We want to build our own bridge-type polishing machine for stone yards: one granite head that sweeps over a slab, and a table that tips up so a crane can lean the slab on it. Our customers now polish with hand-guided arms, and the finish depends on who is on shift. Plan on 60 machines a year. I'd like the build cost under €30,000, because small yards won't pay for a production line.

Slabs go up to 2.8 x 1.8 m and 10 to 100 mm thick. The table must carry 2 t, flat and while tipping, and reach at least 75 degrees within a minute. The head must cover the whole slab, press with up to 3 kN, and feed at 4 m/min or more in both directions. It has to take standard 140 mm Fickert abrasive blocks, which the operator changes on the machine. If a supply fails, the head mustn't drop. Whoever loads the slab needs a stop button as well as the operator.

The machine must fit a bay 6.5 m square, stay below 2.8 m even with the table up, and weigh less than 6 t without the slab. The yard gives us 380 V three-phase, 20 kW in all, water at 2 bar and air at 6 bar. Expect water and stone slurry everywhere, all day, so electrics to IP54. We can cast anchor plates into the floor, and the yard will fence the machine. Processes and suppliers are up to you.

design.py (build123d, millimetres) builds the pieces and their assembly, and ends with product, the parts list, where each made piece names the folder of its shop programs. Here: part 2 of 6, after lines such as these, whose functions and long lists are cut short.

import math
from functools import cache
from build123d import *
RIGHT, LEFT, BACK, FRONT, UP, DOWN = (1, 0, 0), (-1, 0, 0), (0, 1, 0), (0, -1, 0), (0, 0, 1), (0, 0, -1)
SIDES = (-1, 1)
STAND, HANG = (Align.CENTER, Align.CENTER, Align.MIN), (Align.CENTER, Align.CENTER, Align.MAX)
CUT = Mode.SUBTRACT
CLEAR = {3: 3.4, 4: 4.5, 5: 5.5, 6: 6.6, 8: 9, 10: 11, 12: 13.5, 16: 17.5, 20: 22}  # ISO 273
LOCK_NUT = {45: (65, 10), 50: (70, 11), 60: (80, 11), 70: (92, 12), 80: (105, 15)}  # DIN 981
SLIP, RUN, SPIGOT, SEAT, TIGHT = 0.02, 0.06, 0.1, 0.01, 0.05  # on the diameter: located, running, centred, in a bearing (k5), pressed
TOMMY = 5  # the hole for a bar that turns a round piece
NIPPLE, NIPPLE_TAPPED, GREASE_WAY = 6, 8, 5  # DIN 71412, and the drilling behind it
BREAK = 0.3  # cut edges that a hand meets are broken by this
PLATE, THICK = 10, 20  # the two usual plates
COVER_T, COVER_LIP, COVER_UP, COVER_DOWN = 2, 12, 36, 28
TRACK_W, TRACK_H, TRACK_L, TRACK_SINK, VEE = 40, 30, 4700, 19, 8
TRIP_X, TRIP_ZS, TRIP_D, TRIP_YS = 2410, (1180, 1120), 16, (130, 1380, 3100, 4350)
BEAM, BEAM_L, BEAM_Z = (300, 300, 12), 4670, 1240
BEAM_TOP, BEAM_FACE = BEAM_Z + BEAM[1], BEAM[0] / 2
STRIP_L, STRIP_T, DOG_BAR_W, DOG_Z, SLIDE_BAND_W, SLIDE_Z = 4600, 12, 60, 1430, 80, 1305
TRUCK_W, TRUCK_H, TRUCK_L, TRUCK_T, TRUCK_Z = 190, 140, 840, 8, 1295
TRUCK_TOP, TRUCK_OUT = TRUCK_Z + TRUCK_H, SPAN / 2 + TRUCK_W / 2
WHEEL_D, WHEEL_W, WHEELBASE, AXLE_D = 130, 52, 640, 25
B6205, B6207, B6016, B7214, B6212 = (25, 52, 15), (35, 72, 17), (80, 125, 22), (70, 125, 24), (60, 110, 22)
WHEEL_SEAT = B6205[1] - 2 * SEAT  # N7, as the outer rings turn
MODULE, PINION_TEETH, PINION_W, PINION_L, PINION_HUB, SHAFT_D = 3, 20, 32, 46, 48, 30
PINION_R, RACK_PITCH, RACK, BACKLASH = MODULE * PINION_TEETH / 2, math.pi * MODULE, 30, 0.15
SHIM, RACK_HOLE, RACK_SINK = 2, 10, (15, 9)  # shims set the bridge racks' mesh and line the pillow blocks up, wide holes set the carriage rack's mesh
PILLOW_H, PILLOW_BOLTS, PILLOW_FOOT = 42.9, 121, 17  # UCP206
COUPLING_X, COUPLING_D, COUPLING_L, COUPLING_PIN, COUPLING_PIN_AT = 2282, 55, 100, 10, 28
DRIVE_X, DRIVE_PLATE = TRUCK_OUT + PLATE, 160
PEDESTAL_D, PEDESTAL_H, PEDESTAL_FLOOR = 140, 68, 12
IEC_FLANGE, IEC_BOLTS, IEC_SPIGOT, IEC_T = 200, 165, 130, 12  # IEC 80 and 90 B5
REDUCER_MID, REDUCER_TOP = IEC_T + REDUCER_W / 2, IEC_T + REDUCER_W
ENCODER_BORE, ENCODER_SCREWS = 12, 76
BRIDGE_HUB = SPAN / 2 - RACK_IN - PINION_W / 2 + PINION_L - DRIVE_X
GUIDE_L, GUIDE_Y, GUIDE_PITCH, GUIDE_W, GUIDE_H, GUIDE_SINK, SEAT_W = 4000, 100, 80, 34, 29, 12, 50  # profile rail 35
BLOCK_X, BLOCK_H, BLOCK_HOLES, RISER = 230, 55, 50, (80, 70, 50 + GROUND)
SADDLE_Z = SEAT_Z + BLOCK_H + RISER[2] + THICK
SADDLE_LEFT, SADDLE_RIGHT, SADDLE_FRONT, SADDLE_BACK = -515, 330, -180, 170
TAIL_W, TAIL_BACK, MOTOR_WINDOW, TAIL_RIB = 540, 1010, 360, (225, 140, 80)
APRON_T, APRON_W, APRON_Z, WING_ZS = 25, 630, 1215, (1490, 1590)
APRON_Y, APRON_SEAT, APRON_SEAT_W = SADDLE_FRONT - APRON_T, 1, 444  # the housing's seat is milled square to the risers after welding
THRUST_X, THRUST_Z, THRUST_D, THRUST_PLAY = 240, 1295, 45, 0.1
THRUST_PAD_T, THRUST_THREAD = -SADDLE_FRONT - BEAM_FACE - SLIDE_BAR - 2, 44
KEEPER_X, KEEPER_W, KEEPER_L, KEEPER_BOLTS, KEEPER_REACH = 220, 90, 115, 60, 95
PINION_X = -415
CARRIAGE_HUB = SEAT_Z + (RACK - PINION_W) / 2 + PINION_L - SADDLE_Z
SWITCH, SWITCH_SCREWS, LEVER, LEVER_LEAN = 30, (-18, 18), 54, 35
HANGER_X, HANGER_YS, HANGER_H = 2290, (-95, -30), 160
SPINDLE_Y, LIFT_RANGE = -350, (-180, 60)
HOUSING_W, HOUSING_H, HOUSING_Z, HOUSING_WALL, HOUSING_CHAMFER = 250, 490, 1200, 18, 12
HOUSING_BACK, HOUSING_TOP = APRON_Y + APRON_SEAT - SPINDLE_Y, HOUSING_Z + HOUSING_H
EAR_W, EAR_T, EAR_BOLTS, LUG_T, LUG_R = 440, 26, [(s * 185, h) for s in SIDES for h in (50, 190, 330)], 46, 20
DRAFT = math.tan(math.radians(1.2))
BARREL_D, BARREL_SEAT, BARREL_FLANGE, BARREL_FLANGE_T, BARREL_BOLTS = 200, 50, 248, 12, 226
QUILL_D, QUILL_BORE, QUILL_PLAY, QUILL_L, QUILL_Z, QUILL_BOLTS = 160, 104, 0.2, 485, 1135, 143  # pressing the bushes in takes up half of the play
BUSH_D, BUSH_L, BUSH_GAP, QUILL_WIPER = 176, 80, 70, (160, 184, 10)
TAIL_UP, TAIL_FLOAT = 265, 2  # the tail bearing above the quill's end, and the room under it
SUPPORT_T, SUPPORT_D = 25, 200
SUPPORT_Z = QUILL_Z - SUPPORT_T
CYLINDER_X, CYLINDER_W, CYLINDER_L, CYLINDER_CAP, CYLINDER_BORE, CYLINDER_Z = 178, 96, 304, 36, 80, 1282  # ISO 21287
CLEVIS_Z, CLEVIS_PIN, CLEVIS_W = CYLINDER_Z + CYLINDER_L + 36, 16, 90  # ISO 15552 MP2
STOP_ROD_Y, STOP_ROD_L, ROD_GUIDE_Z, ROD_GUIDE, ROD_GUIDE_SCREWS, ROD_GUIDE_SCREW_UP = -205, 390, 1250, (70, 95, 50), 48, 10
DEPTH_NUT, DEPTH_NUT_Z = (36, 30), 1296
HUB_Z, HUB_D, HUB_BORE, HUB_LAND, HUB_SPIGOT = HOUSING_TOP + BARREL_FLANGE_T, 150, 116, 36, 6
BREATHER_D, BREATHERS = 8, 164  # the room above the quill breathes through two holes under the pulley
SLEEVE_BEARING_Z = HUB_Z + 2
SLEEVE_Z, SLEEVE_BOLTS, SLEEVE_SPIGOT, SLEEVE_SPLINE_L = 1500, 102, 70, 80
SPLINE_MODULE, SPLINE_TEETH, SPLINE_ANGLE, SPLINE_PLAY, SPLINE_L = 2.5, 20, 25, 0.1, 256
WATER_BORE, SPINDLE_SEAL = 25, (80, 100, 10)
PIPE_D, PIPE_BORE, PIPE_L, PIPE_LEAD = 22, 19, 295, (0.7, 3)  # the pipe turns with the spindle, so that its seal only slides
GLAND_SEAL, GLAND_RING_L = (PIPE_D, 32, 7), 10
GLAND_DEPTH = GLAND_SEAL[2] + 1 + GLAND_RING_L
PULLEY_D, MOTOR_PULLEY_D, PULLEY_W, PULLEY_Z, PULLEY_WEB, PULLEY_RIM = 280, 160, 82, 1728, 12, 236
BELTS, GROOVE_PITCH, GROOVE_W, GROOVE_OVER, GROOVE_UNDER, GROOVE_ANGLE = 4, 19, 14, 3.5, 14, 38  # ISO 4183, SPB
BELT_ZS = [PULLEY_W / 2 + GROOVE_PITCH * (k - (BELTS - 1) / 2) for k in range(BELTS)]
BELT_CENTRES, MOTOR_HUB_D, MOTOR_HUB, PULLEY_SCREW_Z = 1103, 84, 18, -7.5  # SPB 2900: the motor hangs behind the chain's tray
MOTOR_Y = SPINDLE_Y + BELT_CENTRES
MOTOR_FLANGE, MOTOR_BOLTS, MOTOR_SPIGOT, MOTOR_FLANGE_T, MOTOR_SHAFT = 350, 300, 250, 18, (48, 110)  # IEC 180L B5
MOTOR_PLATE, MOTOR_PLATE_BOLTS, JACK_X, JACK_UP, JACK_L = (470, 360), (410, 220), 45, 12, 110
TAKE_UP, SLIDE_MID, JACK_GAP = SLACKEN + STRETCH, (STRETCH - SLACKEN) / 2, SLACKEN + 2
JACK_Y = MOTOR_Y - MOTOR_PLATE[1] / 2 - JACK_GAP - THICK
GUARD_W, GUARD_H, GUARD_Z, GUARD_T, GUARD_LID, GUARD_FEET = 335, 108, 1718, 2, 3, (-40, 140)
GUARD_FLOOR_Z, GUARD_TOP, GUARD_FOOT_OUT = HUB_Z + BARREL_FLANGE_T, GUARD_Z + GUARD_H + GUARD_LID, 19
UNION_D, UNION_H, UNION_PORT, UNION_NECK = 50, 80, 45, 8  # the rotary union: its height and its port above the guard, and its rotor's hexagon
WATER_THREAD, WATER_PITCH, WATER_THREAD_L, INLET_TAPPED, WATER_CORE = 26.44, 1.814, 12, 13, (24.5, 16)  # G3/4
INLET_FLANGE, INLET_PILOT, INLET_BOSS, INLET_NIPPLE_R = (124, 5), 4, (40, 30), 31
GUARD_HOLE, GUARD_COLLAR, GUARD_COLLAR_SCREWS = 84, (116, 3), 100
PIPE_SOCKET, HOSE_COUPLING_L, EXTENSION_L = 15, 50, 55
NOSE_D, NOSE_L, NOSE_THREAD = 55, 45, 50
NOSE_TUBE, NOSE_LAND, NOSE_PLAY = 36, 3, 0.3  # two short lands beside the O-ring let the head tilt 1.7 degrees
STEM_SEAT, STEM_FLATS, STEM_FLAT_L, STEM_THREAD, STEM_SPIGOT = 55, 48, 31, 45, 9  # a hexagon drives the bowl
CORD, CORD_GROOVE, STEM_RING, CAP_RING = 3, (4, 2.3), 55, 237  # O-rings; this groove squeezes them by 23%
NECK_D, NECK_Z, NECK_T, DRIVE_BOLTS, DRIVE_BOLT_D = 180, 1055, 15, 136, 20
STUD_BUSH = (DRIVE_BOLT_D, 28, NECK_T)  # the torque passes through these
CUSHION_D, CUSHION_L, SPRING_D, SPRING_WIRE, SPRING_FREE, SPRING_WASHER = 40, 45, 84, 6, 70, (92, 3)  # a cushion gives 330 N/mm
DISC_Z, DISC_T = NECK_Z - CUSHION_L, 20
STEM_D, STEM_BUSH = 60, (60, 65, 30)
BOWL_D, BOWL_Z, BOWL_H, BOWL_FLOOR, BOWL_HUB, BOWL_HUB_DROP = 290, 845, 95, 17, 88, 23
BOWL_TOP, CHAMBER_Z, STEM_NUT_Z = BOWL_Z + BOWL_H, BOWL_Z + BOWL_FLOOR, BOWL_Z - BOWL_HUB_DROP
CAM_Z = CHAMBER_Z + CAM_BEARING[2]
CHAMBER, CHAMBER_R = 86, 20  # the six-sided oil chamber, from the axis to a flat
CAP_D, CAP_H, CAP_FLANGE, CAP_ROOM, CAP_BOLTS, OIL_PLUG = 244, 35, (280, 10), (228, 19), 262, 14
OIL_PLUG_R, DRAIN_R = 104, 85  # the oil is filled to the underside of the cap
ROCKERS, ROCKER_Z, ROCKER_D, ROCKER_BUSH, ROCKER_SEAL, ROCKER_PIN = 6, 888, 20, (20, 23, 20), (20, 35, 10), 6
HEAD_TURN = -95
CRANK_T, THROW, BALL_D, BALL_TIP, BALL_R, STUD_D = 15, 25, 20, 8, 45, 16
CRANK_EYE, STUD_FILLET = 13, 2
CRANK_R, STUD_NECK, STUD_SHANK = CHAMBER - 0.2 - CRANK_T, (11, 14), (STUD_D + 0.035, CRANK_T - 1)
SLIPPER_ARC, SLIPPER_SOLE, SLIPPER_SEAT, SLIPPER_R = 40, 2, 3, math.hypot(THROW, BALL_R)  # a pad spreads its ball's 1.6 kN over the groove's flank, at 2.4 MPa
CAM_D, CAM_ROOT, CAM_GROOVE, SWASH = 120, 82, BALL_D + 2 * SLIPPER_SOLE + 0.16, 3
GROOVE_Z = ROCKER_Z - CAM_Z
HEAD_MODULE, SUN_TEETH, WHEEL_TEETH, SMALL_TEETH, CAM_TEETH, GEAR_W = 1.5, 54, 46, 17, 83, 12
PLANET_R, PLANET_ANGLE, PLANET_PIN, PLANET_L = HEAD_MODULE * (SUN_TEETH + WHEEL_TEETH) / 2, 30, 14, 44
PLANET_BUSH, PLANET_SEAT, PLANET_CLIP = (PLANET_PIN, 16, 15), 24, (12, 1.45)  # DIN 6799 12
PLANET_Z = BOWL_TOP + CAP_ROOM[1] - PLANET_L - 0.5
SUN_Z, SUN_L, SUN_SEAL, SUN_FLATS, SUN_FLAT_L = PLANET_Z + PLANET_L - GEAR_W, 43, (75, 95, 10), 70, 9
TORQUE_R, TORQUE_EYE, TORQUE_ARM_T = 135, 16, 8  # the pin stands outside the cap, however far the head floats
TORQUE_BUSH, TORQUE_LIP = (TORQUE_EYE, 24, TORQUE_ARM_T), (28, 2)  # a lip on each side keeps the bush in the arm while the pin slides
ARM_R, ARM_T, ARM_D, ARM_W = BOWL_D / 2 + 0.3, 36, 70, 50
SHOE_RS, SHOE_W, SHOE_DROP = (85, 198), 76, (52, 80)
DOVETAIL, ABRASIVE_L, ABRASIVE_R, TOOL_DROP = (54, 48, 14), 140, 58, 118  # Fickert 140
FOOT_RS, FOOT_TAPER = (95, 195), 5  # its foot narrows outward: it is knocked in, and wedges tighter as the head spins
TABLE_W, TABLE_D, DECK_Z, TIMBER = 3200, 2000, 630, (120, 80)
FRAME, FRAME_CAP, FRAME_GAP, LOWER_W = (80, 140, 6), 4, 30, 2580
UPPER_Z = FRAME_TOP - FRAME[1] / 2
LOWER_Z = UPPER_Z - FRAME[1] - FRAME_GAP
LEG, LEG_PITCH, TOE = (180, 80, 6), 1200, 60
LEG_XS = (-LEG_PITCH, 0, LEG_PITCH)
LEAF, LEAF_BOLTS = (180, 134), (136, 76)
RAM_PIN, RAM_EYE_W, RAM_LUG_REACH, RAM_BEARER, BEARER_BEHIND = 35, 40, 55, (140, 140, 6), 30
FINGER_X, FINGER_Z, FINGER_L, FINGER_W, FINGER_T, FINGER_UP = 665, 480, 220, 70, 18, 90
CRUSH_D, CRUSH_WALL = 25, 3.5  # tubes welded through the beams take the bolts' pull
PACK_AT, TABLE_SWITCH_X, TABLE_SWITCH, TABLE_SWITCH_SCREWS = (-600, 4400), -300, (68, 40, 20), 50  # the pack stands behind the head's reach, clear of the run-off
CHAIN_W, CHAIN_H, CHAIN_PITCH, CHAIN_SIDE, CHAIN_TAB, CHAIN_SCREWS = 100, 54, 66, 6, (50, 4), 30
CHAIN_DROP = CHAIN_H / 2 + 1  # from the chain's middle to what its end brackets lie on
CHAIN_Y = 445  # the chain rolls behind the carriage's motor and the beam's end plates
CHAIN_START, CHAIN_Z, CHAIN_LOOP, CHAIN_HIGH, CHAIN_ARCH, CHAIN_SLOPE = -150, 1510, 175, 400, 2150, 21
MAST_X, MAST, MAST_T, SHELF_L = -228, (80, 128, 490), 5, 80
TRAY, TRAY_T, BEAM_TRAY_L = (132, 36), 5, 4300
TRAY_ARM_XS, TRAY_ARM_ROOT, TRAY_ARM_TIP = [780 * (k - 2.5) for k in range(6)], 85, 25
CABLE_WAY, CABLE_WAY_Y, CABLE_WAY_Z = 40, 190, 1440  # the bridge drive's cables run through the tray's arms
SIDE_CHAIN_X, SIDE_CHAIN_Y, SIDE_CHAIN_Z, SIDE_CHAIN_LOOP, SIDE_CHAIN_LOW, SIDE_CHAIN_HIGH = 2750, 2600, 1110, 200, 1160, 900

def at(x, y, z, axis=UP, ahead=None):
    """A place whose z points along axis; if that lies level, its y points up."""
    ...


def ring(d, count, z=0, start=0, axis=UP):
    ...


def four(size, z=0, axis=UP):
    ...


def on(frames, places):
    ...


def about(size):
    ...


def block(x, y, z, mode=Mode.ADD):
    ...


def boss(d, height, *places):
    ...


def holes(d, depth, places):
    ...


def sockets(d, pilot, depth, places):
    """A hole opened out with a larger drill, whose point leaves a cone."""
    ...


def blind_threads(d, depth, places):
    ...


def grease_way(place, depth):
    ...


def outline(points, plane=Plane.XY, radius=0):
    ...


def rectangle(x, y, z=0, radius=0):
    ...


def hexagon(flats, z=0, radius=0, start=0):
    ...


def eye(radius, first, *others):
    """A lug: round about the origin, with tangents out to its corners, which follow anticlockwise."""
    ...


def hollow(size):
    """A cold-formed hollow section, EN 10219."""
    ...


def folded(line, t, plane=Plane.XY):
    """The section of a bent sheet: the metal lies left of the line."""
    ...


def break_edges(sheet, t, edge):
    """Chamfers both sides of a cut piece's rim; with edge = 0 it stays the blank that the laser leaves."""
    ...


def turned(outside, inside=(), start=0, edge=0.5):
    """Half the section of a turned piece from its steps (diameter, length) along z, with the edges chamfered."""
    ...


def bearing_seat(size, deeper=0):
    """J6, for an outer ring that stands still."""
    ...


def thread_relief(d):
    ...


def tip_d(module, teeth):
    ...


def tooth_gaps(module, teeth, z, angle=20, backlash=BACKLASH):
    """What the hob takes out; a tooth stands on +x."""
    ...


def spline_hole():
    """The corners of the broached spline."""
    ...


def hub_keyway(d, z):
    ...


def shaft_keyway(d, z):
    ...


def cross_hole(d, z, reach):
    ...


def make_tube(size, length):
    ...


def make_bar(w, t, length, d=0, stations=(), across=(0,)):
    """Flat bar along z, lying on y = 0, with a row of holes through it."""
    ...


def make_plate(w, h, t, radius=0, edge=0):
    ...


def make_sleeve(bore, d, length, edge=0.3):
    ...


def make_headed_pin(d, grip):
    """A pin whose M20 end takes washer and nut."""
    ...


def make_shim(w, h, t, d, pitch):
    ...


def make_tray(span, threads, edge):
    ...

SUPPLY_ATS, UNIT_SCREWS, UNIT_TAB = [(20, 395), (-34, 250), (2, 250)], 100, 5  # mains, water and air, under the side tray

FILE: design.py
def make_wheel(vee=0):
    seat = WHEEL_SEAT, B6205[2]
    side = [(WHEEL_D / 2 + down, (TRACK_H / 2 + down) / math.sqrt(3)) for down in (-1, vee + 1)]  # on the flanks of the hexagon bar
    with BuildPart() as wheel:
        revolve(turned([(WHEEL_D + 2 * vee, WHEEL_W)], [seat, (46, WHEEL_W - 2 * B6205[2]), seat], -WHEEL_W / 2, 1))
        if vee:
            revolve(outline(side + [(r, -z) for r, z in side[::-1]], Plane.XZ), mode=CUT)
    return wheel.part


def make_flat_wheel():
    return make_wheel()


def make_vee_wheel():
    return make_wheel(VEE)


def make_axle():
    return make_headed_pin(AXLE_D - SLIP, TRUCK_W)


def make_axle_spacer():
    return make_sleeve(AXLE_D + 0.3, 32, (TRUCK_W - WHEEL_W) / 2 - TRUCK_T)


def make_wheel_spacer():
    return make_sleeve(AXLE_D + 0.3, 32, WHEEL_W - 2 * B6205[2])


def make_pillow_pad():
    return make_bar(60, THICK, 165, 14, about(PILLOW_BOLTS))


def make_pillow_shim():
    return make_shim(160, 46, SHIM, CLEAR[16], PILLOW_BOLTS)


def make_switch_hanger():
    with BuildPart() as hanger:
        extrude(rectangle((HANGER_YS[0] - 25, HANGER_YS[1] + 25), (-HANGER_H, 0)), PLATE)
        holes(5, PLATE, [Pos(y, z - BEAM_Z + up, PLATE) for y, z in zip(HANGER_YS, TRIP_ZS) for up in SWITCH_SCREWS])
    return hanger.part


def make_beam_tray(edge=BREAK):
    return make_tray(about(BEAM_TRAY_L), [(y, CHAIN_START - CHAIN_TAB[0] / 2) for y in about(CHAIN_SCREWS)], edge)


def make_tray_arm(edge=BREAK):
    reach, top = CHAIN_Y + TRAY[0] / 2 - BEAM_FACE, CHAIN_Z - CHAIN_DROP - TRAY_T - CABLE_WAY_Z
    with BuildPart() as arm:
        extrude(outline([(0, top - TRAY_ARM_ROOT), (reach, top - TRAY_ARM_TIP), (reach, top), (0, top)]), TRUCK_T / 2, both=True)
        break_edges(arm, TRUCK_T, edge)
        holes(CABLE_WAY, TRUCK_T, [Pos(CABLE_WAY_Y - BEAM_FACE, 0, TRUCK_T / 2)])
    return arm.part


def make_chain_arm():
    length = SIDE_CHAIN_X + CHAIN_W / 2 - TRUCK_OUT
    return make_bar(CHAIN_TAB[0], PLATE, length, 5, [length / 2 - CHAIN_W / 2 + z for z in about(CHAIN_SCREWS)])


# ======== Travel drives
def make_pinion():
    with BuildPart() as pinion:
        revolve(turned([(tip_d(MODULE, PINION_TEETH), PINION_W), (PINION_HUB, PINION_L - PINION_W)], [(SHAFT_D, PINION_L)], -PINION_L))
        extrude(tooth_gaps(MODULE, PINION_TEETH, -PINION_L), PINION_W, mode=CUT)
        hub_keyway(SHAFT_D, (-PINION_L, 0))
        holes(8, PINION_HUB / 2, [at(0, -PINION_HUB / 2, (PINION_W - PINION_L) / 2, FRONT)])
    return pinion.part


def make_pedestal():
    with BuildPart() as pedestal:
        revolve(turned([(PEDESTAL_D, PEDESTAL_H - IEC_T), (IEC_FLANGE, IEC_T)], [(64, PEDESTAL_FLOOR), bearing_seat(B6207), (110, PEDESTAL_H - PEDESTAL_FLOOR - B6207[2])], edge=1))
        holes(CLEAR[10], IEC_T, ring(IEC_BOLTS, 4, PEDESTAL_H, 45))
    return pedestal.part


def make_drive_plate():
    with BuildPart() as plate:
        extrude(rectangle(about(DRIVE_PLATE), about(DRIVE_PLATE), radius=15), PLATE)
        holes(64, PLATE, [Pos(0, 0, PLATE)])
    return plate.part


def make_pinion_shaft(hub, end):
    """From its inner end past the pinion and the pedestal's bearing, through the reducer to the encoder."""
    collar = PEDESTAL_FLOOR + B6207[2]
    with BuildPart() as shaft:
        revolve(turned([(SHAFT_D - 2 * SLIP, hub - end), (B6207[0] + SEAT, collar - hub), (42, PEDESTAL_H - collar), (B6207[0] - SLIP, REDUCER_TOP - 2), (ENCODER_BORE - SLIP, 50)], start=end))
        shaft_keyway(SHAFT_D, hub - PINION_L / 2)
        shaft_keyway(B6207[0], PEDESTAL_H + REDUCER_MID)
    return shaft.part


def make_carriage_shaft():
    return make_pinion_shaft(CARRIAGE_HUB, CARRIAGE_HUB - PINION_L)


def make_bridge_shaft():
    with BuildPart() as shaft:
        add(make_pinion_shaft(BRIDGE_HUB, COUPLING_X - DRIVE_X))
        cross_hole(COUPLING_PIN, COUPLING_X - DRIVE_X + COUPLING_PIN_AT, SHAFT_D)
    return shaft.part


def make_stub_shaft():
    end = COUPLING_X - DRIVE_X
    with BuildPart() as shaft:
        revolve(turned([(SHAFT_D - 2 * SLIP, BRIDGE_HUB - end), (36, 10)], start=end))
        shaft_keyway(SHAFT_D, BRIDGE_HUB - PINION_L / 2)
        cross_hole(COUPLING_PIN, end + COUPLING_PIN_AT, SHAFT_D)
    return shaft.part


def make_cross_shaft():
    with BuildPart() as shaft:
        Cylinder(SHAFT_D / 2, 2 * COUPLING_X - 2)  # bright bar, h9
        for s in SIDES:
            cross_hole(COUPLING_PIN, s * (COUPLING_X - COUPLING_PIN_AT), SHAFT_D)
    return shaft.part


def make_coupling():
    with BuildPart() as coupling:
        revolve(turned([(COUPLING_D, COUPLING_L)], [(SHAFT_D, COUPLING_L)], -COUPLING_L / 2, 1))
        for s in SIDES:
            cross_hole(COUPLING_PIN, s * COUPLING_PIN_AT, COUPLING_D)
    return coupling.part


# ======== Saddle
BLOCKS = four((2 * BLOCK_X, 2 * GUIDE_Y))
BLOCK_SCREWS = four((BLOCK_HOLES, BLOCK_HOLES))
JACK_SEATS, HUB_SEATS = [Pos(s * 20, THICK / 2) for s in SIDES], ring(210, 2)  # where the guard's floor is screwed on
GUARD_SCREWS = [Pos(s * (GUARD_W / 2 + GUARD_FOOT_OUT), y) for s in SIDES for y in GUARD_FEET]


def make_saddle_deck(edge=BREAK):
    w = TAIL_W / 2
    with BuildPart() as deck:
        extrude(outline([(SADDLE_LEFT, SADDLE_FRONT), (SADDLE_RIGHT, SADDLE_FRONT), (SADDLE_RIGHT, SADDLE_BACK), (w, SADDLE_BACK + 120), (w, TAIL_BACK),
                         (-w, TAIL_BACK), (-w, SADDLE_BACK + 120), (-w - 60, SADDLE_BACK), (SADDLE_LEFT, SADDLE_BACK)]), -THICK)
        fillet(deck.edges().filter_by(Axis.Z).group_by(Axis.Y)[-1], 30)
        break_edges(deck, THICK, edge)
        with BuildSketch():
            with Locations((0, MOTOR_Y + SLIDE_MID)):
                SlotCenterToCenter(TAKE_UP, MOTOR_WINDOW, rotation=90)
        extrude(amount=-THICK, mode=CUT)
        holes(70, THICK, [Pos(PINION_X, 0)])
        holes(CLEAR[8], THICK, on(BLOCKS, BLOCK_SCREWS))
        holes(16, THICK, on([Pos(0, MOTOR_Y + SLIDE_MID)], four(MOTOR_PLATE_BOLTS)))
        holes(6, THICK, GUARD_SCREWS)
    return deck.part


def apron_blank():
    w, low, knee, tip = APRON_W / 2, APRON_Z - SADDLE_Z, WING_ZS[0] - SADDLE_Z, WING_ZS[1] - SADDLE_Z
    with BuildPart() as blank:
        extrude(outline([(-w, low), (w, low), (w, knee), (SADDLE_RIGHT, tip), (SADDLE_RIGHT, 0), (SADDLE_LEFT, 0), (SADDLE_LEFT, tip), (-w, knee)]), APRON_T)
        fillet(blank.edges().filter_by(Axis.Z).filter_by_position(Axis.Y, low, tip), 35)
    return blank.part


def make_apron():
    w, low = APRON_W / 2, APRON_Z - SADDLE_Z
    with BuildPart() as apron:
        add(apron_blank())
        break_edges(apron, APRON_T, BREAK)
        block(about(APRON_SEAT_W), (low, 0), (APRON_T - APRON_SEAT, APRON_T), CUT)
        holes(16, APRON_T, [Pos(x, HOUSING_Z + h - SADDLE_Z, APRON_T) for x, h in EAR_BOLTS])
        holes(20, APRON_T, [Pos(s * THRUST_X, THRUST_Z - SADDLE_Z, APRON_T) for s in SIDES])
        blind_threads(10, 18, [at(s * KEEPER_X + x, low, APRON_T / 2, FRONT) for s in SIDES for x in about(KEEPER_BOLTS)])
        blind_threads(5, 12, [at(s * w, DOG_Z - SADDLE_Z + up, APRON_T / 2, (s, 0, 0)) for s in SIDES for up in SWITCH_SCREWS])
    return apron.part


SADDLE_GAP, SADDLE_COVER_HS = (4, SADDLE_Z - THICK - BEAM_TOP), (25, 105)  # over the beam
SADDLE_COVER_SCREWS = [at(x, SADDLE_BACK + COVER_T, h, BACK) for x in (SADDLE_LEFT + PLATE / 2, SADDLE_RIGHT - PLATE / 2) for h in SADDLE_COVER_HS]


def make_saddle_wall():
    """Takes the bellows and meets the buffer; notched over the guides and the rack."""
    with BuildPart() as wall:
        extrude(rectangle((SADDLE_FRONT, SADDLE_BACK), SADDLE_GAP), PLATE)
        block((-GUIDE_Y - 29, -GUIDE_Y + 29), (0, 55), (0, PLATE), CUT)
        block((PINION_R - 10, GUIDE_Y + 29), (0, 63), (0, PLATE), CUT)
        blind_threads(5, 12, [at(SADDLE_BACK, h, PLATE / 2, RIGHT) for h in SADDLE_COVER_HS])
    return wall.part


def make_saddle_cover():
    """Shuts the pinion in from behind."""
    with BuildPart() as cover:
        block((SADDLE_LEFT, SADDLE_RIGHT), (SADDLE_BACK, SADDLE_BACK + COVER_T), (SADDLE_GAP[0], SADDLE_GAP[1] - 1))
        with Locations(*ring(2 * TAIL_RIB[0], 2, SADDLE_GAP[1])):
            Box(PLATE + 12, 2 * TAIL_BACK, TAIL_RIB[2] + 3, align=HANG, mode=CUT)
        holes(CLEAR[5], COVER_T, SADDLE_COVER_SCREWS)
    return cover.part


def make_riser():
    return make_bar(RISER[1], RISER[2], RISER[0], CLEAR[8], about(BLOCK_HOLES), about(BLOCK_HOLES))


def make_tail_rib(edge=BREAK):
    with BuildPart() as rib:
        extrude(outline([(TAIL_RIB[1], 0), (TAIL_RIB[1], -TAIL_RIB[2]), (MOTOR_Y, -TAIL_RIB[2]), (TAIL_BACK - 20, -20), (TAIL_BACK - 20, 0)]), PLATE / 2, both=True)
        break_edges(rib, PLATE, edge)
    return rib.part


def make_thrust_pad():
    with BuildPart() as stud:
        revolve(turned([(THRUST_D, THRUST_PAD_T), thread_relief(20), (20, THRUST_THREAD), (16, 14)], edge=1))
        cross_hole(TOMMY, THRUST_PAD_T + 56, 16)
    return stud.part


def make_keeper():
    with BuildPart() as keeper:
        extrude(rectangle(about(KEEPER_W), (2 * APRON_SEAT, KEEPER_L), radius=10), THICK)
        holes(CLEAR[10], THICK, [Pos(x, APRON_T / 2, THICK) for x in about(KEEPER_BOLTS)])
        holes(12, THICK, [Pos(0, KEEPER_REACH, THICK)])
    return keeper.part


AIR_SET_H, MAST_EARTH_H, JUNCTION_H = 130, 240, 330  # up the mast's back


def make_mast(edge=BREAK):
    w, d, height = MAST[0] / 2, MAST[1] / 2, MAST[2]
    with BuildPart() as mast:
        extrude(folded([(-w, -d), (w, -d), (w, d), (-w, d)], MAST_T), height)
        break_edges(mast, MAST_T, edge)
        extrude(outline([(-36, 130), (36, 130), (36, 260), (-36, 260)], Plane.YZ, 12), w, mode=CUT)  # for the water hose and the motor cable
        holes(5, MAST_T, [at(0, d, h + z, BACK) for h in (AIR_SET_H, JUNCTION_H) for z in about(UNIT_SCREWS)])
        holes(CLEAR[6], MAST_T, [at(0, d, MAST_EARTH_H, BACK)])
    return mast.part


def make_mast_shelf():
    """A stirrup between the mast's flanges, on which the drag chain ends."""
    w = MAST[1] / 2 - MAST_T
    with BuildPart() as shelf:
        extrude(folded([(-w, 36), (-w, -TRAY_T), (w, -TRAY_T), (w, 36)], TRAY_T), SHELF_L)
        holes(5, TRAY_T, [at(x, 0, CHAIN_TAB[0] / 2, BACK) for x in about(CHAIN_SCREWS)])
    return shelf.part


def make_motor_plate(edge=BREAK):
    with BuildPart() as plate:
        with BuildSketch():
            RectangleRounded(*MOTOR_PLATE, 20)
            Circle(MOTOR_SPIGOT / 2 + 0.25, mode=CUT)
            with GridLocations(*MOTOR_PLATE_BOLTS, 2, 2):
                SlotCenterToCenter(TAKE_UP, CLEAR[16], rotation=90, mode=CUT)
        extrude(amount=THICK)
        break_edges(plate, THICK, edge)
        holes(16, THICK, ring(MOTOR_BOLTS, 4, THICK, 45))
    return plate.part


def make_jack_block():
    height = GUARD_FLOOR_Z - SADDLE_Z
    with BuildPart() as jack:
        block(about(150), (0, THICK), (0, height))
        holes(10, THICK, [at(s * JACK_X, 0, JACK_UP, FRONT) for s in SIDES])
        blind_threads(6, 12, on([Pos(0, 0, height)], JACK_SEATS))
    return jack.part


# ======== Spindle unit
def housing_body(stock=0):
    """The casting's outside. It parts on x = 0, so ears and lugs taper outward; stock goes on the four faces that are milled."""
    w, ear, c = HOUSING_W / 2, EAR_W / 2, HOUSING_CHAMFER
    def extra(x, reach):
        return stock and stock + (reach - x) * DRAFT * 0.85
    half = [(0, -w - extra(0, w - c)), (w - c - stock, -w - stock), (w, c - w), (w, HOUSING_BACK - EAR_T - 12), (w + 10, HOUSING_BACK - EAR_T - (ear - w - 10) * DRAFT),
            (ear, HOUSING_BACK - EAR_T), (ear, HOUSING_BACK + stock), (0, HOUSING_BACK + extra(0, ear))]
    ends = [(0, -extra(0, ear)), (ear, -stock), (ear, HOUSING_H + stock), (0, HOUSING_H + extra(0, ear))]
    pin, tip = CLEVIS_Z - HOUSING_Z, CYLINDER_X + LUG_R
    with BuildPart() as lug:
        extrude(outline([(w, pin - LUG_R - 2), (tip, pin - LUG_R), (tip, pin + 45), (w, HOUSING_H - 12)], Plane.XZ), LUG_T, both=True)
        fillet(lug.edges().filter_by(Axis.Y).group_by(Axis.X)[-1], LUG_R - 2)
        extrude(outline([(w, -LUG_T / 2 - 2), (tip + 1, -LUG_T / 2), (tip + 1, LUG_T / 2), (w, LUG_T / 2 + 2)]), HOUSING_H, mode=Mode.INTERSECT)
    with BuildPart() as body:
        extrude(outline(half, Plane.XY.offset(-10)), HOUSING_H + 20)
        extrude(outline(ends, Plane.XZ), HOUSING_W, both=True, mode=Mode.INTERSECT)
        add(lug.part)
        fillet([edge for edge in body.edges() if abs(edge.center().X - w) < 0.01 and abs(edge.center().Y) < LUG_T and HOUSING_H / 2 < edge.center().Z < HOUSING_H - 1], 4)
        mirror(about=Plane.YZ)
    return body.part


def housing_chamber():
    w = HOUSING_W / 2 - HOUSING_WALL
    with BuildPart() as chamber:
        block((-w, w), (-w, HOUSING_BACK - HOUSING_WALL), (BARREL_SEAT, HOUSING_H - BARREL_SEAT))
        fillet(chamber.edges(), 6)
    return chamber.part


EAR_SEATS = [at(x, HOUSING_BACK - EAR_T + 1, h, FRONT) for x, h in EAR_BOLTS]
ROD_GUIDE_SEATS = [at(x, -HOUSING_W / 2, ROD_GUIDE_Z + ROD_GUIDE_SCREW_UP - HOUSING_Z, FRONT) for x in about(ROD_GUIDE_SCREWS)]
SPOT_FACE = 34
QUILL_FEED = Rot(0, 0, 30) * at(BARREL_D / 2 - RUN / 2, 0, QUILL_WIPER[2] + BUSH_L + BUSH_GAP / 2, RIGHT)  # into the room between the bushes
BEARING_FEED = Rot(0, 0, 30) * at(SUPPORT_D / 2, 0, SUPPORT_T - 7, RIGHT)  # between the seal and the nose bearings
QUILL_FEED_L, BEARING_FEED_L = (BARREL_D - QUILL_D) / 2, (SUPPORT_D - SPINDLE_SEAL[1]) / 2 + 2
TOOLING_HOLES, TOOLING_SINK = (192, 192), (16, 8)  # screws through the end walls hold the casting on the mill
TOOLING_SEATS = four(TOOLING_HOLES, HOUSING_H) + four(TOOLING_HOLES, 0, DOWN)


def make_spindle_housing():
    with BuildPart() as housing:
        add(housing_body())
        add(housing_chamber(), mode=CUT)
        holes(BARREL_D, HOUSING_H, [Pos(0, 0, HOUSING_H)])
        blind_threads(10, 20, ring(BARREL_BOLTS, 4, HOUSING_H, 45))
        holes(CLEAR[5], BARREL_SEAT + 2, TOOLING_SEATS)
        sockets(TOOLING_SINK[0], CLEAR[5], TOOLING_SINK[1], TOOLING_SEATS)
        holes(SPOT_FACE, 5, on(EAR_SEATS, [Pos(0, 0, 5)]))
        holes(CLEAR[16], EAR_T, EAR_SEATS)
        holes(CLEVIS_PIN, 2 * LUG_T, [at(s * CYLINDER_X, -LUG_T, CLEVIS_Z - HOUSING_Z, FRONT) for s in SIDES])
        holes(8, HOUSING_WALL, ROD_GUIDE_SEATS)
        holes(CLEAR[12], EXTENSION_L, [QUILL_FEED * Pos(0, 0, EXTENSION_L)])
    return housing.part


def make_barrel():
    inside = [QUILL_WIPER[1:], (BUSH_D, BUSH_L), (QUILL_D + 6, BUSH_GAP), (BUSH_D, BUSH_L)]
    with BuildPart() as barrel:
        revolve(turned([(BARREL_D - RUN, HOUSING_H), (BARREL_FLANGE, BARREL_FLANGE_T)],
                       inside + [(BUSH_D + 4, HOUSING_H + BARREL_FLANGE_T - sum(length for _, length in inside))], edge=1))
        holes(CLEAR[10], BARREL_FLANGE_T, ring(BARREL_BOLTS, 4, HOUSING_H + BARREL_FLANGE_T, 45))
        grease_way(QUILL_FEED, QUILL_FEED_L)
    return barrel.part


def make_quill_bush():
    return make_sleeve(QUILL_D, BUSH_D + 2 * TIGHT, BUSH_L, 1)


def make_quill():
    pair = 2 * B7214[2]
    with BuildPart() as quill:
        revolve(turned([(QUILL_D - QUILL_PLAY, QUILL_L)], [(B7214[1], pair), (QUILL_BORE, TAIL_UP - pair - TAIL_FLOAT), bearing_seat(B6212, TAIL_FLOAT), (114, QUILL_L - TAIL_UP - B6212[2])], edge=1))
        blind_threads(8, 18, ring(QUILL_BOLTS, 6, 0, 0, DOWN))
    return quill.part


def make_support_plate():
    with BuildPart() as plate:
        with BuildSketch():
            Circle(SUPPORT_D / 2)
            SlotCenterToCenter(2 * CYLINDER_X, 56)
            with Locations((0, (STOP_ROD_Y + TORQUE_R) / 2)):
                SlotCenterToCenter(TORQUE_R - STOP_ROD_Y, 44, rotation=90)
        extrude(amount=SUPPORT_T)
        holes(SPINDLE_SEAL[1], SUPPORT_T, [Pos(0, 0, SUPPORT_T)])
        holes(CLEAR[8], SUPPORT_T, ring(QUILL_BOLTS, 6, SUPPORT_T))
        holes(CLEAR[16], SUPPORT_T, ring(2 * CYLINDER_X, 2, SUPPORT_T))
        holes(12, SUPPORT_T, [Pos(0, y, SUPPORT_T) for y in (STOP_ROD_Y, TORQUE_R)])
        grease_way(BEARING_FEED, BEARING_FEED_L)
    return plate.part


def make_rod_guide():
    """The depth stop, which takes both cylinders' full force."""
    with BuildPart() as guide:
        add(make_bar(*ROD_GUIDE, CLEAR[8], [ROD_GUIDE_SCREW_UP], about(ROD_GUIDE_SCREWS)))
        holes(CLEAR[12], ROD_GUIDE[2], [Pos(0, -STOP_ROD_Y - HOUSING_W / 2, ROD_GUIDE[2] / 2)])
    return guide.part


def make_depth_nut():
    """Lands on the rod guide; the handwheel is screwed down on it and locks it."""
    flats, height = DEPTH_NUT
    with BuildPart() as nut:
        extrude(hexagon(flats), height)
        holes(12, height, [Pos(0, 0, height)])
    return nut.part


def nose_steps(thread, seat, length, spare=4):
    """Thread, relief and driving seat, on the spindle and on the head's stem."""
    return [(thread, LOCK_NUT[thread][1] + spare), thread_relief(thread), (seat - SPIGOT, length - 1)]

def make_spindle():
    """z = 0 where the angular-contact pair sits on its shoulder."""
    land = NOSE_TUBE - NOSE_PLAY, NOSE_LAND
    below = [land, (NOSE_TUBE - 5, CORD_GROOVE[0]), land, (NOSE_TUBE - 3, 27), *nose_steps(NOSE_THREAD, NOSE_D, NOSE_L), (SPINDLE_SEAL[0], QUILL_Z - NECK_Z - NOSE_L)]
    pair = [(B7214[0] + SEAT, 2 * B7214[2] - 3), thread_relief(70), (70, 13)]
    above = [(67, TAIL_UP - sum(length for _, length in pair)), (B6212[0] + SEAT, B6212[2] - 3), thread_relief(60), (60, 12), (43, 24), (tip_d(SPLINE_MODULE, SPLINE_TEETH), SPLINE_L)]
    start, length = -sum(length for _, length in below), sum(length for _, length in below + pair + above)
    with BuildPart() as spindle:
        revolve(turned(below + pair + above, [(WATER_BORE, length - GLAND_DEPTH), (GLAND_SEAL[1], GLAND_DEPTH)], start))
        extrude(tooth_gaps(SPLINE_MODULE, SPLINE_TEETH, start + length - SPLINE_L, SPLINE_ANGLE, SPLINE_PLAY), SPLINE_L, mode=CUT)
        shaft_keyway(NOSE_D, NECK_Z + NOSE_L / 2 - QUILL_Z)
    return spindle.part


SPINDLE_TOP = QUILL_Z + TAIL_UP + B6212[2] + 37 + SPLINE_L
WEB_Z = PULLEY_Z + PULLEY_W - PULLEY_WEB


def make_pulley_hub():
    with BuildPart() as hub:
        revolve(turned([(BUSH_D + 4 - SPIGOT, HUB_SPIGOT), (BARREL_FLANGE, BARREL_FLANGE_T), (HUB_D, 2 + 2 * B6016[2] + HUB_LAND - BARREL_FLANGE_T)],
                       [bearing_seat(B6016, 8), (HUB_BORE, HUB_LAND), bearing_seat(B6016)], -HUB_SPIGOT, 1))
        holes(CLEAR[10], BARREL_FLANGE_T, ring(BARREL_BOLTS, 4, BARREL_FLANGE_T, 45))
        holes(6, BARREL_FLANGE_T, on([Pos(0, 0, BARREL_FLANGE_T)], HUB_SEATS))
        holes(BREATHER_D, BARREL_FLANGE_T + HUB_SPIGOT, ring(BREATHERS, 2, BARREL_FLANGE_T, 90))
    return hub.part


SLEEVE_SEAT = 2 * B6016[2] + HUB_LAND
SLEEVE_FLANGE_T = WEB_Z - SLEEVE_BEARING_Z - SLEEVE_SEAT - 3


def sleeve_blank():
    with BuildPart() as blank:
        revolve(turned([(76, SLEEVE_BEARING_Z - SLEEVE_Z - 17), (80, 16), thread_relief(80), (B6016[0] + SEAT, SLEEVE_SEAT - 3), (90, 3), (INLET_FLANGE[0], SLEEVE_FLANGE_T), (SLEEVE_SPIGOT - RUN, PULLEY_WEB / 2)],
                       [(45, SLEEVE_SPLINE_L), (58, WEB_Z - SLEEVE_Z + PULLEY_WEB / 2 - SLEEVE_SPLINE_L)]))
    return blank.part


def make_drive_sleeve():
    with BuildPart() as sleeve:
        add(sleeve_blank())
        extrude(outline(spline_hole()), SLEEVE_SPLINE_L, mode=CUT)
        holes(8, SLEEVE_FLANGE_T, ring(SLEEVE_BOLTS, 6, WEB_Z - SLEEVE_Z))
    return sleeve.part


def make_sleeve_spacer():
    return make_sleeve(B6016[0] + 0.2, 90, HUB_LAND)


def vee(r, z, under, plane=Plane.XZ):
    """The section of a belt or its groove at the pitch radius r."""
    slope = math.tan(math.radians(GROOVE_ANGLE / 2))
    top, bottom = GROOVE_W / 2 + GROOVE_OVER * slope, GROOVE_W / 2 - under * slope
    return outline([(r - under, z - bottom), (r + GROOVE_OVER, z - top), (r + GROOVE_OVER, z + top), (r - under, z + bottom)], plane)


def make_spindle_pulley():
    with BuildPart() as pulley:
        revolve(turned([(PULLEY_D + 2 * GROOVE_OVER, PULLEY_W)], [(PULLEY_RIM, PULLEY_W - PULLEY_WEB), (SLEEVE_SPIGOT, PULLEY_WEB)], edge=1))
        revolve([vee(PULLEY_D / 2, z, GROOVE_UNDER) for z in BELT_ZS], mode=CUT)
        holes(CLEAR[8], PULLEY_WEB, ring(SLEEVE_BOLTS, 6, PULLEY_W))
    return pulley.part


def make_motor_pulley():
    with BuildPart() as pulley:
        revolve(turned([(MOTOR_HUB_D, MOTOR_HUB), (MOTOR_PULLEY_D + 2 * GROOVE_OVER, PULLEY_W)], [(MOTOR_SHAFT[0], MOTOR_HUB + PULLEY_W)], -MOTOR_HUB, 1))
        revolve([vee(MOTOR_PULLEY_D / 2, z, GROOVE_UNDER) for z in BELT_ZS], mode=CUT)
        hub_keyway(MOTOR_SHAFT[0], (-MOTOR_HUB, PULLEY_W))
        holes(8, 42, [at(0, 42, PULLEY_SCREW_Z, BACK)])
    return pulley.part


def make_guard_wall():
    """One of two halves, rolled from strip."""
    with BuildPart() as wall:
        with BuildSketch():
            SlotCenterToCenter(BELT_CENTRES, GUARD_W)
            SlotCenterToCenter(BELT_CENTRES, GUARD_W - 2 * GUARD_T, mode=CUT)
            split(bisect_by=Plane.YZ)
        extrude(amount=GUARD_H)
    return wall.part


def make_guard_top(edge=BREAK):
    with BuildPart() as top:
        with BuildSketch():
            with Locations((0, BELT_CENTRES / 2)):
                SlotCenterToCenter(BELT_CENTRES, GUARD_W, rotation=90)
        extrude(amount=-GUARD_LID)
        break_edges(top, GUARD_LID, edge)
        holes(GUARD_HOLE, GUARD_LID, [Pos()])
        holes(4, GUARD_LID, ring(GUARD_COLLAR_SCREWS, 4, 0, 45))
    return top.part


def make_guard_collar():
    """Shuts the guard round the union without loading its bearings; the spline's nipple lies under it."""
    with BuildPart() as collar:
        add(make_ring(UNION_D - 1.5, *GUARD_COLLAR))
        holes(CLEAR[4], GUARD_COLLAR[1], ring(GUARD_COLLAR_SCREWS, 4, GUARD_COLLAR[1], 45))
    return collar.part


GUARD_FLOOR_SCREWS = on([Pos(0, 0, GUARD_LID)], HUB_SEATS + on([Pos(0, JACK_Y - SPINDLE_Y)], JACK_SEATS))


def make_guard_floor():
    with BuildPart() as floor:
        with BuildSketch():
            with Locations((0, BELT_CENTRES / 2)):
                SlotCenterToCenter(BELT_CENTRES, GUARD_W - 2, rotation=90)
            Circle((BREATHERS + BREATHER_D) / 2 + 2, mode=CUT)
            with Locations((0, BELT_CENTRES + SLIDE_MID)):
                SlotCenterToCenter(TAKE_UP, MOTOR_HUB_D + 8, rotation=90, mode=CUT)
            with Locations((0, JACK_Y - SPINDLE_Y - 35)):
                RectangleRounded(140, 64, 10, mode=CUT)  # for the spanner at the jack screws
        extrude(amount=GUARD_LID)
        holes(22, GUARD_LID, ring(BARREL_BOLTS, 4, GUARD_LID, 45))
        holes(CLEAR[6], GUARD_LID, GUARD_FLOOR_SCREWS)
    return floor.part


def make_guard_foot():
    with BuildPart() as foot:
        extrude(folded([(0, 65), (0, 0), (GUARD_FOOT_OUT + 10, 0)], 3), 15, both=True)
        holes(CLEAR[6], 3, [at(GUARD_FOOT_OUT, 3, 0, BACK)])
    return foot.part


INLET_TOP = Pos(0, 0, INLET_FLANGE[1])
SPLINE_NIPPLE = INLET_TOP * Pos(0, INLET_NIPPLE_R)


def inlet_blank():
    with BuildPart() as blank:
        revolve(turned([(INLET_BOSS[0], INLET_BOSS[1] - INLET_PILOT), (SLEEVE_SPIGOT - RUN, INLET_PILOT), INLET_FLANGE],
                       [(PIPE_D - TIGHT, PIPE_SOCKET), (PIPE_BORE, INLET_BOSS[1] + INLET_FLANGE[1] - PIPE_SOCKET)], -INLET_BOSS[1]))
    return blank.part


def make_water_inlet():
    """Turns with the pulley: the union's rotor is screwed in above, and the pipe is pressed in below with sealant."""
    with BuildPart() as inlet:
        add(inlet_blank())
        holes(WATER_THREAD, INLET_TAPPED, [INLET_TOP])
        sockets(WATER_CORE[0], PIPE_BORE, WATER_CORE[1], [INLET_TOP])
        holes(CLEAR[8], INLET_FLANGE[1], ring(SLEEVE_BOLTS, 6, INLET_FLANGE[1]))
        holes(NIPPLE, INLET_FLANGE[1] + INLET_PILOT, [SPLINE_NIPPLE])
    return inlet.part


def make_water_pipe():
    r, bore = PIPE_D / 2, PIPE_BORE / 2
    with BuildPart() as pipe:
        revolve(outline([(bore, 0), (r - PIPE_LEAD[0], 0), (r, PIPE_LEAD[1]), (r, PIPE_L), (bore, PIPE_L)], Plane.XZ))
    return pipe.part


def make_gland_ring():
    """Keeps the rod seal in the spindle and guides the pipe."""
    return make_sleeve(PIPE_D + 0.3, GLAND_SEAL[1] + TIGHT, GLAND_RING_L, 0.8)


# ======== Head
def make_spindle_flange():
    with BuildPart() as flange:
        revolve(turned([(NECK_D, NECK_T), (BOWL_HUB, NOSE_L - NECK_T)], [(NOSE_D, NOSE_L)], edge=1))
        hub_keyway(NOSE_D, (0, NOSE_L))
        holes(STUD_BUSH[1], NECK_T, ring(DRIVE_BOLTS, 6, NECK_T))
    return flange.part


def make_drive_stud():
    with BuildPart() as stud:
        revolve(turned([(16, 16), thread_relief(16), (DRIVE_BOLT_D, CUSHION_L + NECK_T - 0.5), thread_relief(12), (12, 15.5)], start=-DISC_T, edge=1))
    return stud.part


def make_spring_washer():
    with BuildPart() as washer:
        boss(*SPRING_WASHER)
        holes(NOSE_THREAD + 0.5, SPRING_WASHER[1], [Pos(0, 0, SPRING_WASHER[1])])
    return washer.part


def make_head_spring():
    with BuildPart() as spring:
        boss(SPRING_D, CUSHION_L - SPRING_WASHER[1])
        holes(SPRING_D - 2 * SPRING_WIRE, CUSHION_L, [Pos(0, 0, CUSHION_L)])
    return spring.part


def stem_blank():
    stem, land = STEM_D - RUN, (STEM_SPIGOT - CORD_GROOVE[0]) / 2
    below = [*nose_steps(STEM_THREAD, STEM_SEAT, STEM_FLAT_L, 0), (stem, land), (STEM_D - 2 * CORD_GROOVE[1], CORD_GROOVE[0]), (stem, land + DISC_Z - DISC_T - CHAMBER_Z), (NECK_D, DISC_T)]
    length = sum(length for _, length in below)
    with BuildPart() as blank:
        revolve(turned(below + [(SPRING_D - 2 * SPRING_WIRE - 0.4, 10)], [(WATER_BORE, length - 15), (NOSE_TUBE, 25)], -length))
    return blank.part


def make_disc_seat():
    """The head's stem; z = 0 on its flange."""
    with BuildPart() as seat:
        add(stem_blank())
        holes(16, DISC_T, ring(DRIVE_BOLTS, 6))
        with Locations(*ring(STEM_FLATS - RUN + 10, 6, STEM_NUT_Z - DISC_Z, 30)):
            Box(10, STEM_SEAT, STEM_FLAT_L, align=STAND, mode=CUT)
    return seat.part


ROCKER_AXES = [Rot(0, 0, 360 * k / ROCKERS) * at(0, 0, 0, RIGHT) for k in range(ROCKERS)]
ROCKER_SEAL_R = BOWL_D / 2 - ROCKER_SEAL[2] - 1


def bowl_blank():
    with BuildPart() as blank:
        revolve(turned([(BOWL_HUB, BOWL_HUB_DROP), (BOWL_D, BOWL_H), (CAP_ROOM[0] - RUN, 3)],
                       [(STEM_FLATS - 1, STEM_FLAT_L), (STEM_D, STEM_SPIGOT), (2 * CHAMBER - 2, BOWL_H + 3 - BOWL_FLOOR)], -BOWL_HUB_DROP))
        revolve(outline([(BOWL_D / 2 - 12, 0), (BOWL_D / 2, 0), (BOWL_D / 2, 12)], Plane.XZ), mode=CUT)
    return blank.part


DRAIN = Rot(0, 0, 180 / ROCKERS) * at(DRAIN_R, 0, 0, DOWN)


def make_head_bowl():
    axes = on([Pos(0, 0, ROCKER_Z - BOWL_Z)], ROCKER_AXES)
    with BuildPart() as bowl:
        add(bowl_blank())
        extrude(hexagon(2 * CHAMBER, BOWL_FLOOR, CHAMBER_R, 30), BOWL_H, mode=CUT)
        extrude(hexagon(STEM_FLATS, -BOWL_HUB_DROP), STEM_FLAT_L, mode=CUT)
        holes(OIL_PLUG, BOWL_FLOOR, [DRAIN])
        revolve(Plane.XZ * Pos((CAP_RING + CORD) / 2, BOWL_H) * rectangle(about(CORD_GROOVE[0]), (-CORD_GROOVE[1], 0)), mode=CUT)
        holes(ROCKER_BUSH[1], BOWL_D / 2 - CHAMBER, on(axes, [Pos(0, 0, BOWL_D / 2)]))
        sockets(ROCKER_SEAL[1], ROCKER_BUSH[1], BOWL_D / 2 - ROCKER_SEAL_R + 1, on(axes, [Pos(0, 0, BOWL_D / 2)]))
        blind_threads(8, 18, ring(CAP_BOLTS, 6, BOWL_H, 30))
    return bowl.part


PLANET_PLACE = Rot(0, 0, PLANET_ANGLE) * Pos(PLANET_R, 0)


def make_head_cap():
    with BuildPart() as cap:
        revolve(turned([CAP_FLANGE, (CAP_D, CAP_H - CAP_FLANGE[1])], [CAP_ROOM, (SUN_SEAL[0] + 3, CAP_H - CAP_ROOM[1] - SUN_SEAL[2]), SUN_SEAL[1:]]))
        revolve(outline([(CAP_D / 2 - 8, CAP_H), (CAP_D / 2, CAP_H - 8), (CAP_D / 2, CAP_H)], Plane.XZ), mode=CUT)
        holes(CLEAR[8], CAP_FLANGE[1], ring(CAP_BOLTS, 6, CAP_FLANGE[1], 30))
        holes(PLANET_SEAT, CAP_H, [PLANET_PLACE * Pos(0, 0, CAP_H)])
        holes(OIL_PLUG, CAP_H, [Pos(-OIL_PLUG_R, 0, CAP_H)])
    return cap.part


def cam_blank():
    gear, length = PLANET_Z - CAM_Z, SUN_Z - CAM_Z - 0.2
    with BuildPart() as blank:
        revolve(turned([(CAM_D, gear), (tip_d(HEAD_MODULE, CAM_TEETH), GEAR_W), (78, length - gear - GEAR_W)], [(STEM_BUSH[1], length)]))
    return blank.part


def make_swash_cam():
    with BuildPart() as cam:
        add(cam_blank())
        extrude(tooth_gaps(HEAD_MODULE, CAM_TEETH, PLANET_Z - CAM_Z), GEAR_W, mode=CUT)
        with BuildPart(mode=CUT):
            with Locations(Pos(0, 0, GROOVE_Z) * Rot(SWASH, 0, 0)):
                Cylinder(CAM_D, CAM_GROOVE)
                Cylinder(CAM_ROOT / 2, CAM_GROOVE, mode=CUT)
    return cam.part


def make_planet():
    with BuildPart() as planet:
        revolve(turned([(tip_d(HEAD_MODULE, SMALL_TEETH), GEAR_W + 1), (21, PLANET_L - 2 * GEAR_W - 1), (tip_d(HEAD_MODULE, WHEEL_TEETH), GEAR_W)], [(PLANET_BUSH[1], PLANET_L)]))
        extrude(tooth_gaps(HEAD_MODULE, SMALL_TEETH, 0), GEAR_W + 1, mode=CUT)
        extrude(tooth_gaps(HEAD_MODULE, WHEEL_TEETH, PLANET_L - GEAR_W), GEAR_W, mode=CUT)
    return planet.part


def make_planet_pin():
    """Pressed through the cap with sealant; z = 0 under the planet."""
    with BuildPart() as pin:
        revolve(turned([(PLANET_PIN - 2 * SLIP, 3), PLANET_CLIP, (PLANET_PIN - 2 * SLIP, PLANET_L + 0.7), (PLANET_SEAT + 2 * SLIP, CAP_H - CAP_ROOM[1]), (PLANET_SEAT + 4, 2.5)], start=-3.2 - PLANET_CLIP[1], edge=0.3))
    return pin.part


def make_sun_gear():
    with BuildPart() as sun:
        revolve(turned([(tip_d(HEAD_MODULE, SUN_TEETH), GEAR_W), (SUN_SEAL[0], SUN_L - GEAR_W)], [(STEM_BUSH[1], SUN_L)]))
        extrude(tooth_gaps(HEAD_MODULE, SUN_TEETH, 0), GEAR_W, mode=CUT)
        with Locations(*ring(SUN_FLATS + 10, 2, SUN_L)):
            Box(10, SUN_SEAL[0], SUN_FLAT_L, align=HANG, mode=CUT)
    return sun.part


SUN_TURN = HEAD_TURN + PLANET_ANGLE + 180 / SUN_TEETH  # a gap faces the planet
ARM_SCREW = Rot(0, 0, SUN_TURN) * at(SUN_FLATS / 2 + 16, 0, TORQUE_ARM_T / 2, RIGHT)


def make_torque_arm():
    with BuildPart() as arm:
        extrude(eye(52, (20, TORQUE_R + 20), (-20, TORQUE_R + 20)), TORQUE_ARM_T)
        with BuildSketch():
            Circle(SUN_SEAL[0] / 2 + 0.15)
            Rectangle(SUN_FLATS + 0.3, 2 * SUN_FLATS, rotation=SUN_TURN, mode=Mode.INTERSECT)
        extrude(amount=TORQUE_ARM_T, mode=CUT)
        holes(TORQUE_BUSH[1], TORQUE_ARM_T, [Pos(0, TORQUE_R, TORQUE_ARM_T)])
        holes(4, 20, [ARM_SCREW * Pos(0, 0, 1)])
    return arm.part


def make_torque_bush():
    with BuildPart() as bush:
        revolve(turned([TORQUE_LIP, TORQUE_BUSH[1:], TORQUE_LIP], [(TORQUE_EYE, TORQUE_ARM_T + 2 * TORQUE_LIP[1])], -TORQUE_LIP[1]))
    return bush.part


def make_torque_pin():
    length = SUPPORT_Z - BOWL_TOP - CAP_H + 2
    with BuildPart() as pin:
        revolve(turned([(TORQUE_EYE - SPIGOT, length), thread_relief(12), (12, 18)], start=-length, edge=1))
        cross_hole(TOMMY, 25 - length, TORQUE_EYE)
    return pin.part


# A rocker's pieces: z runs outward along its shaft, y up.
HOLDER_PIN, BLOCK_KEEPER = at(ARM_D / 2, 0, ARM_T / 2, RIGHT), Pos(0, -SHOE_DROP[0] - 7, SHOE_RS[1] - ARM_R)


def make_rocker_shaft():
    with BuildPart() as shaft:
        revolve(turned([(ROCKER_D - 2 * SLIP, round(ARM_R + ARM_T + 3 - CRANK_R))], edge=1))
        cross_hole(ROCKER_PIN, CRANK_T / 2, ROCKER_D)
        holes(ROCKER_PIN, ARM_D, [Pos(0, 0, ARM_R - CRANK_R) * HOLDER_PIN])
    return shaft.part


def make_crank():
    with BuildPart() as crank:
        extrude(outline([(-17, -17), (12, -17), (THROW + CRANK_EYE, -CRANK_EYE), (THROW + CRANK_EYE, CRANK_EYE), (12, 17), (-17, 17)], radius=8), CRANK_T)
        holes(ROCKER_D, CRANK_T, [Pos(0, 0, CRANK_T)])
        holes(STUD_D, CRANK_T, [Pos(THROW, 0, CRANK_T)])
        cross_hole(ROCKER_PIN, CRANK_T / 2, ROCKER_D)
    return crank.part


def make_ball_stud():
    with BuildPart() as stud:
        Sphere(BALL_D / 2)
        split(bisect_by=Plane.XY.offset(-BALL_TIP))
        revolve(turned([STUD_NECK, (BALL_D + 1, CRANK_R - BALL_R - STUD_NECK[1]), STUD_SHANK]))
        fillet(stud.edges().filter_by(GeomType.CIRCLE).filter_by_position(Axis.Z, STUD_NECK[1] - 0.1, STUD_NECK[1] + 0.1).sort_by(SortBy.RADIUS)[0], STUD_FILLET)
    return stud.part


def slipper_blank():
    with BuildPart() as blank:
        with BuildSketch(Plane.XY.offset(-BALL_D / 2 - SLIPPER_SOLE)) as pad:
            with Locations((-SLIPPER_R, 0)):
                Circle(CAM_D / 2)
                Circle(CAM_ROOT / 2 + 0.5, mode=CUT)
                Polygon((0, 0), *[(CAM_D, s * CAM_D * math.tan(math.radians(SLIPPER_ARC / 2))) for s in SIDES], align=None, mode=Mode.INTERSECT)
            fillet(pad.vertices(), 3)
        extrude(amount=SLIPPER_SOLE + SLIPPER_SEAT)
    return blank.part


def make_slipper():
    """Its origin is the ball's centre, and x points away from the cam's axis."""
    with BuildPart() as slipper:
        add(slipper_blank())
        Sphere(BALL_D / 2, mode=CUT)
    return slipper.part


def dovetail(radii, origin=0, tight=0):
    """The wedge between these distances from the spindle's axis, drawn on 4 below the holder."""
    top, mouth, depth = DOVETAIL

    def section(r):
        wider = (sum(FOOT_RS) / 2 - r) * math.tan(math.radians(FOOT_TAPER)) + tight / 2
        half = [(wider + (mouth + (top - mouth) * h / depth) / 2, h - SHOE_DROP[1]) for h in (-4, depth)]
        return outline(half + [(-x, y) for x, y in half[::-1]], Plane.XY.offset(r - origin))
    with BuildPart() as wedge:
        loft([section(r) for r in radii], ruled=True)
        fillet(wedge.edges().group_by(Axis.Y)[-1].sort_by(SortBy.LENGTH)[-2:], 1)
    return wedge.part


def holder_casting():
    with BuildPart() as casting:
        with BuildSketch():
            Circle(ARM_D / 2)
            Rectangle(ARM_W, SHOE_DROP[0], align=(Align.CENTER, Align.MAX))
        extrude(amount=ARM_T)
        fillet(casting.edges().filter_by(GeomType.CIRCLE).group_by(Axis.Z)[-1], 8)
        extrude(rectangle(about(SHOE_W), (-SHOE_DROP[1], -SHOE_DROP[0]), SHOE_RS[0] - ARM_R, 6), SHOE_RS[1] - SHOE_RS[0])
        fillet(casting.faces().filter_by(Axis.Y).sort_by(Axis.Y)[-1].inner_wires()[0].edges(), 3)
        add(dovetail((SHOE_RS[0] - 1, SHOE_RS[1] + 1), ARM_R), mode=CUT)
    return casting.part


def make_holder():
    with BuildPart() as holder:
        add(holder_casting())
        holes(ROCKER_D, ARM_T, [Pos(0, 0, ARM_T)])
        holes(ROCKER_PIN, ARM_D, [HOLDER_PIN])
        blind_threads(6, 12, [BLOCK_KEEPER])
    return holder.part


def rocked(k):
    """Where the swash groove puts rocker k, in degrees."""
    turn, angle = math.radians(360 * k / ROCKERS - PLANET_ANGLE - 180), 0
    for _ in range(4):
        angle = math.asin(math.tan(math.radians(SWASH)) * (BALL_R * math.sin(turn) + THROW * math.cos(angle) * math.cos(turn)) / THROW)
    return math.degrees(angle)


# ======== Table
def make_frame_beam(width, bolts=()):
    with BuildPart() as beam:
        extrude(hollow(FRAME), width / 2 - FRAME_CAP, both=True)
        if bolts:
            holes(CRUSH_D, FRAME[0], [at(FRAME[0] / 2, y, x, RIGHT) for x, y in bolts])
    return beam.part


HINGE_BOLTS = [(x + u, v) for x in LEG_XS for u in about(LEAF_BOLTS[0]) for v in about(LEAF_BOLTS[1])]


def make_upper_front_beam():
    return make_frame_beam(TABLE_W, HINGE_BOLTS + [(s * FINGER_X, FINGER_Z - UPPER_Z) for s in SIDES])


def make_upper_rear_beam():
    return make_frame_beam(TABLE_W)


def make_lower_front_beam():
    return make_frame_beam(LOWER_W, HINGE_BOLTS)


def make_lower_rear_beam():
    with BuildPart() as beam:
        add(make_frame_beam(LOWER_W))
        holes(5, FRAME[2], [at(0, FRAME[1] / 2, TABLE_SWITCH_X + x, BACK) for x in about(TABLE_SWITCH_SCREWS)])
    return beam.part


def make_crush_tube(length=FRAME[0]):
    return make_ring(CRUSH_D - 2 * CRUSH_WALL, CRUSH_D, length)


def make_finger_bush():
    return make_crush_tube(THICK)


def make_joist():
    return make_tube(FRAME, TABLE_D - 2 * FRAME[0])


def make_cross_member():
    return make_tube(FRAME, LEG_PITCH - FRAME[0])


def make_ram_bearer():
    return make_tube(RAM_BEARER, LEG_PITCH - FRAME[0])


def make_beam_cap():
    return make_plate(FRAME[0], FRAME[1], FRAME_CAP, 2 * FRAME[2])


def make_leg():
    return make_tube(LEG, LOWER_Z - FRAME[1] / 2 - PLATE)


def make_foot():
    with BuildPart() as foot:
        extrude(rectangle(about(LEG[0]), (-LEG[1] / 2 - TOE, LEG[1] / 2), radius=6), PLATE)
        with BuildSketch():
            with Locations((0, -LEG[1] / 2 - TOE)):
                SlotCenterToCenter(50, CLEAR[20], rotation=90)  # for an M20 anchor
        extrude(amount=PLATE, mode=CUT)
    return foot.part


def make_foot_gusset():
    with BuildPart() as gusset:
        extrude(outline([(0, 0), (TOE - 6, 0), (TOE - 6, 12), (12, TOE), (0, TOE)]), PLATE / 2, both=True)
    return gusset.part


def make_rest_pad():
    return make_bar(50, FRAME_GAP, 100)
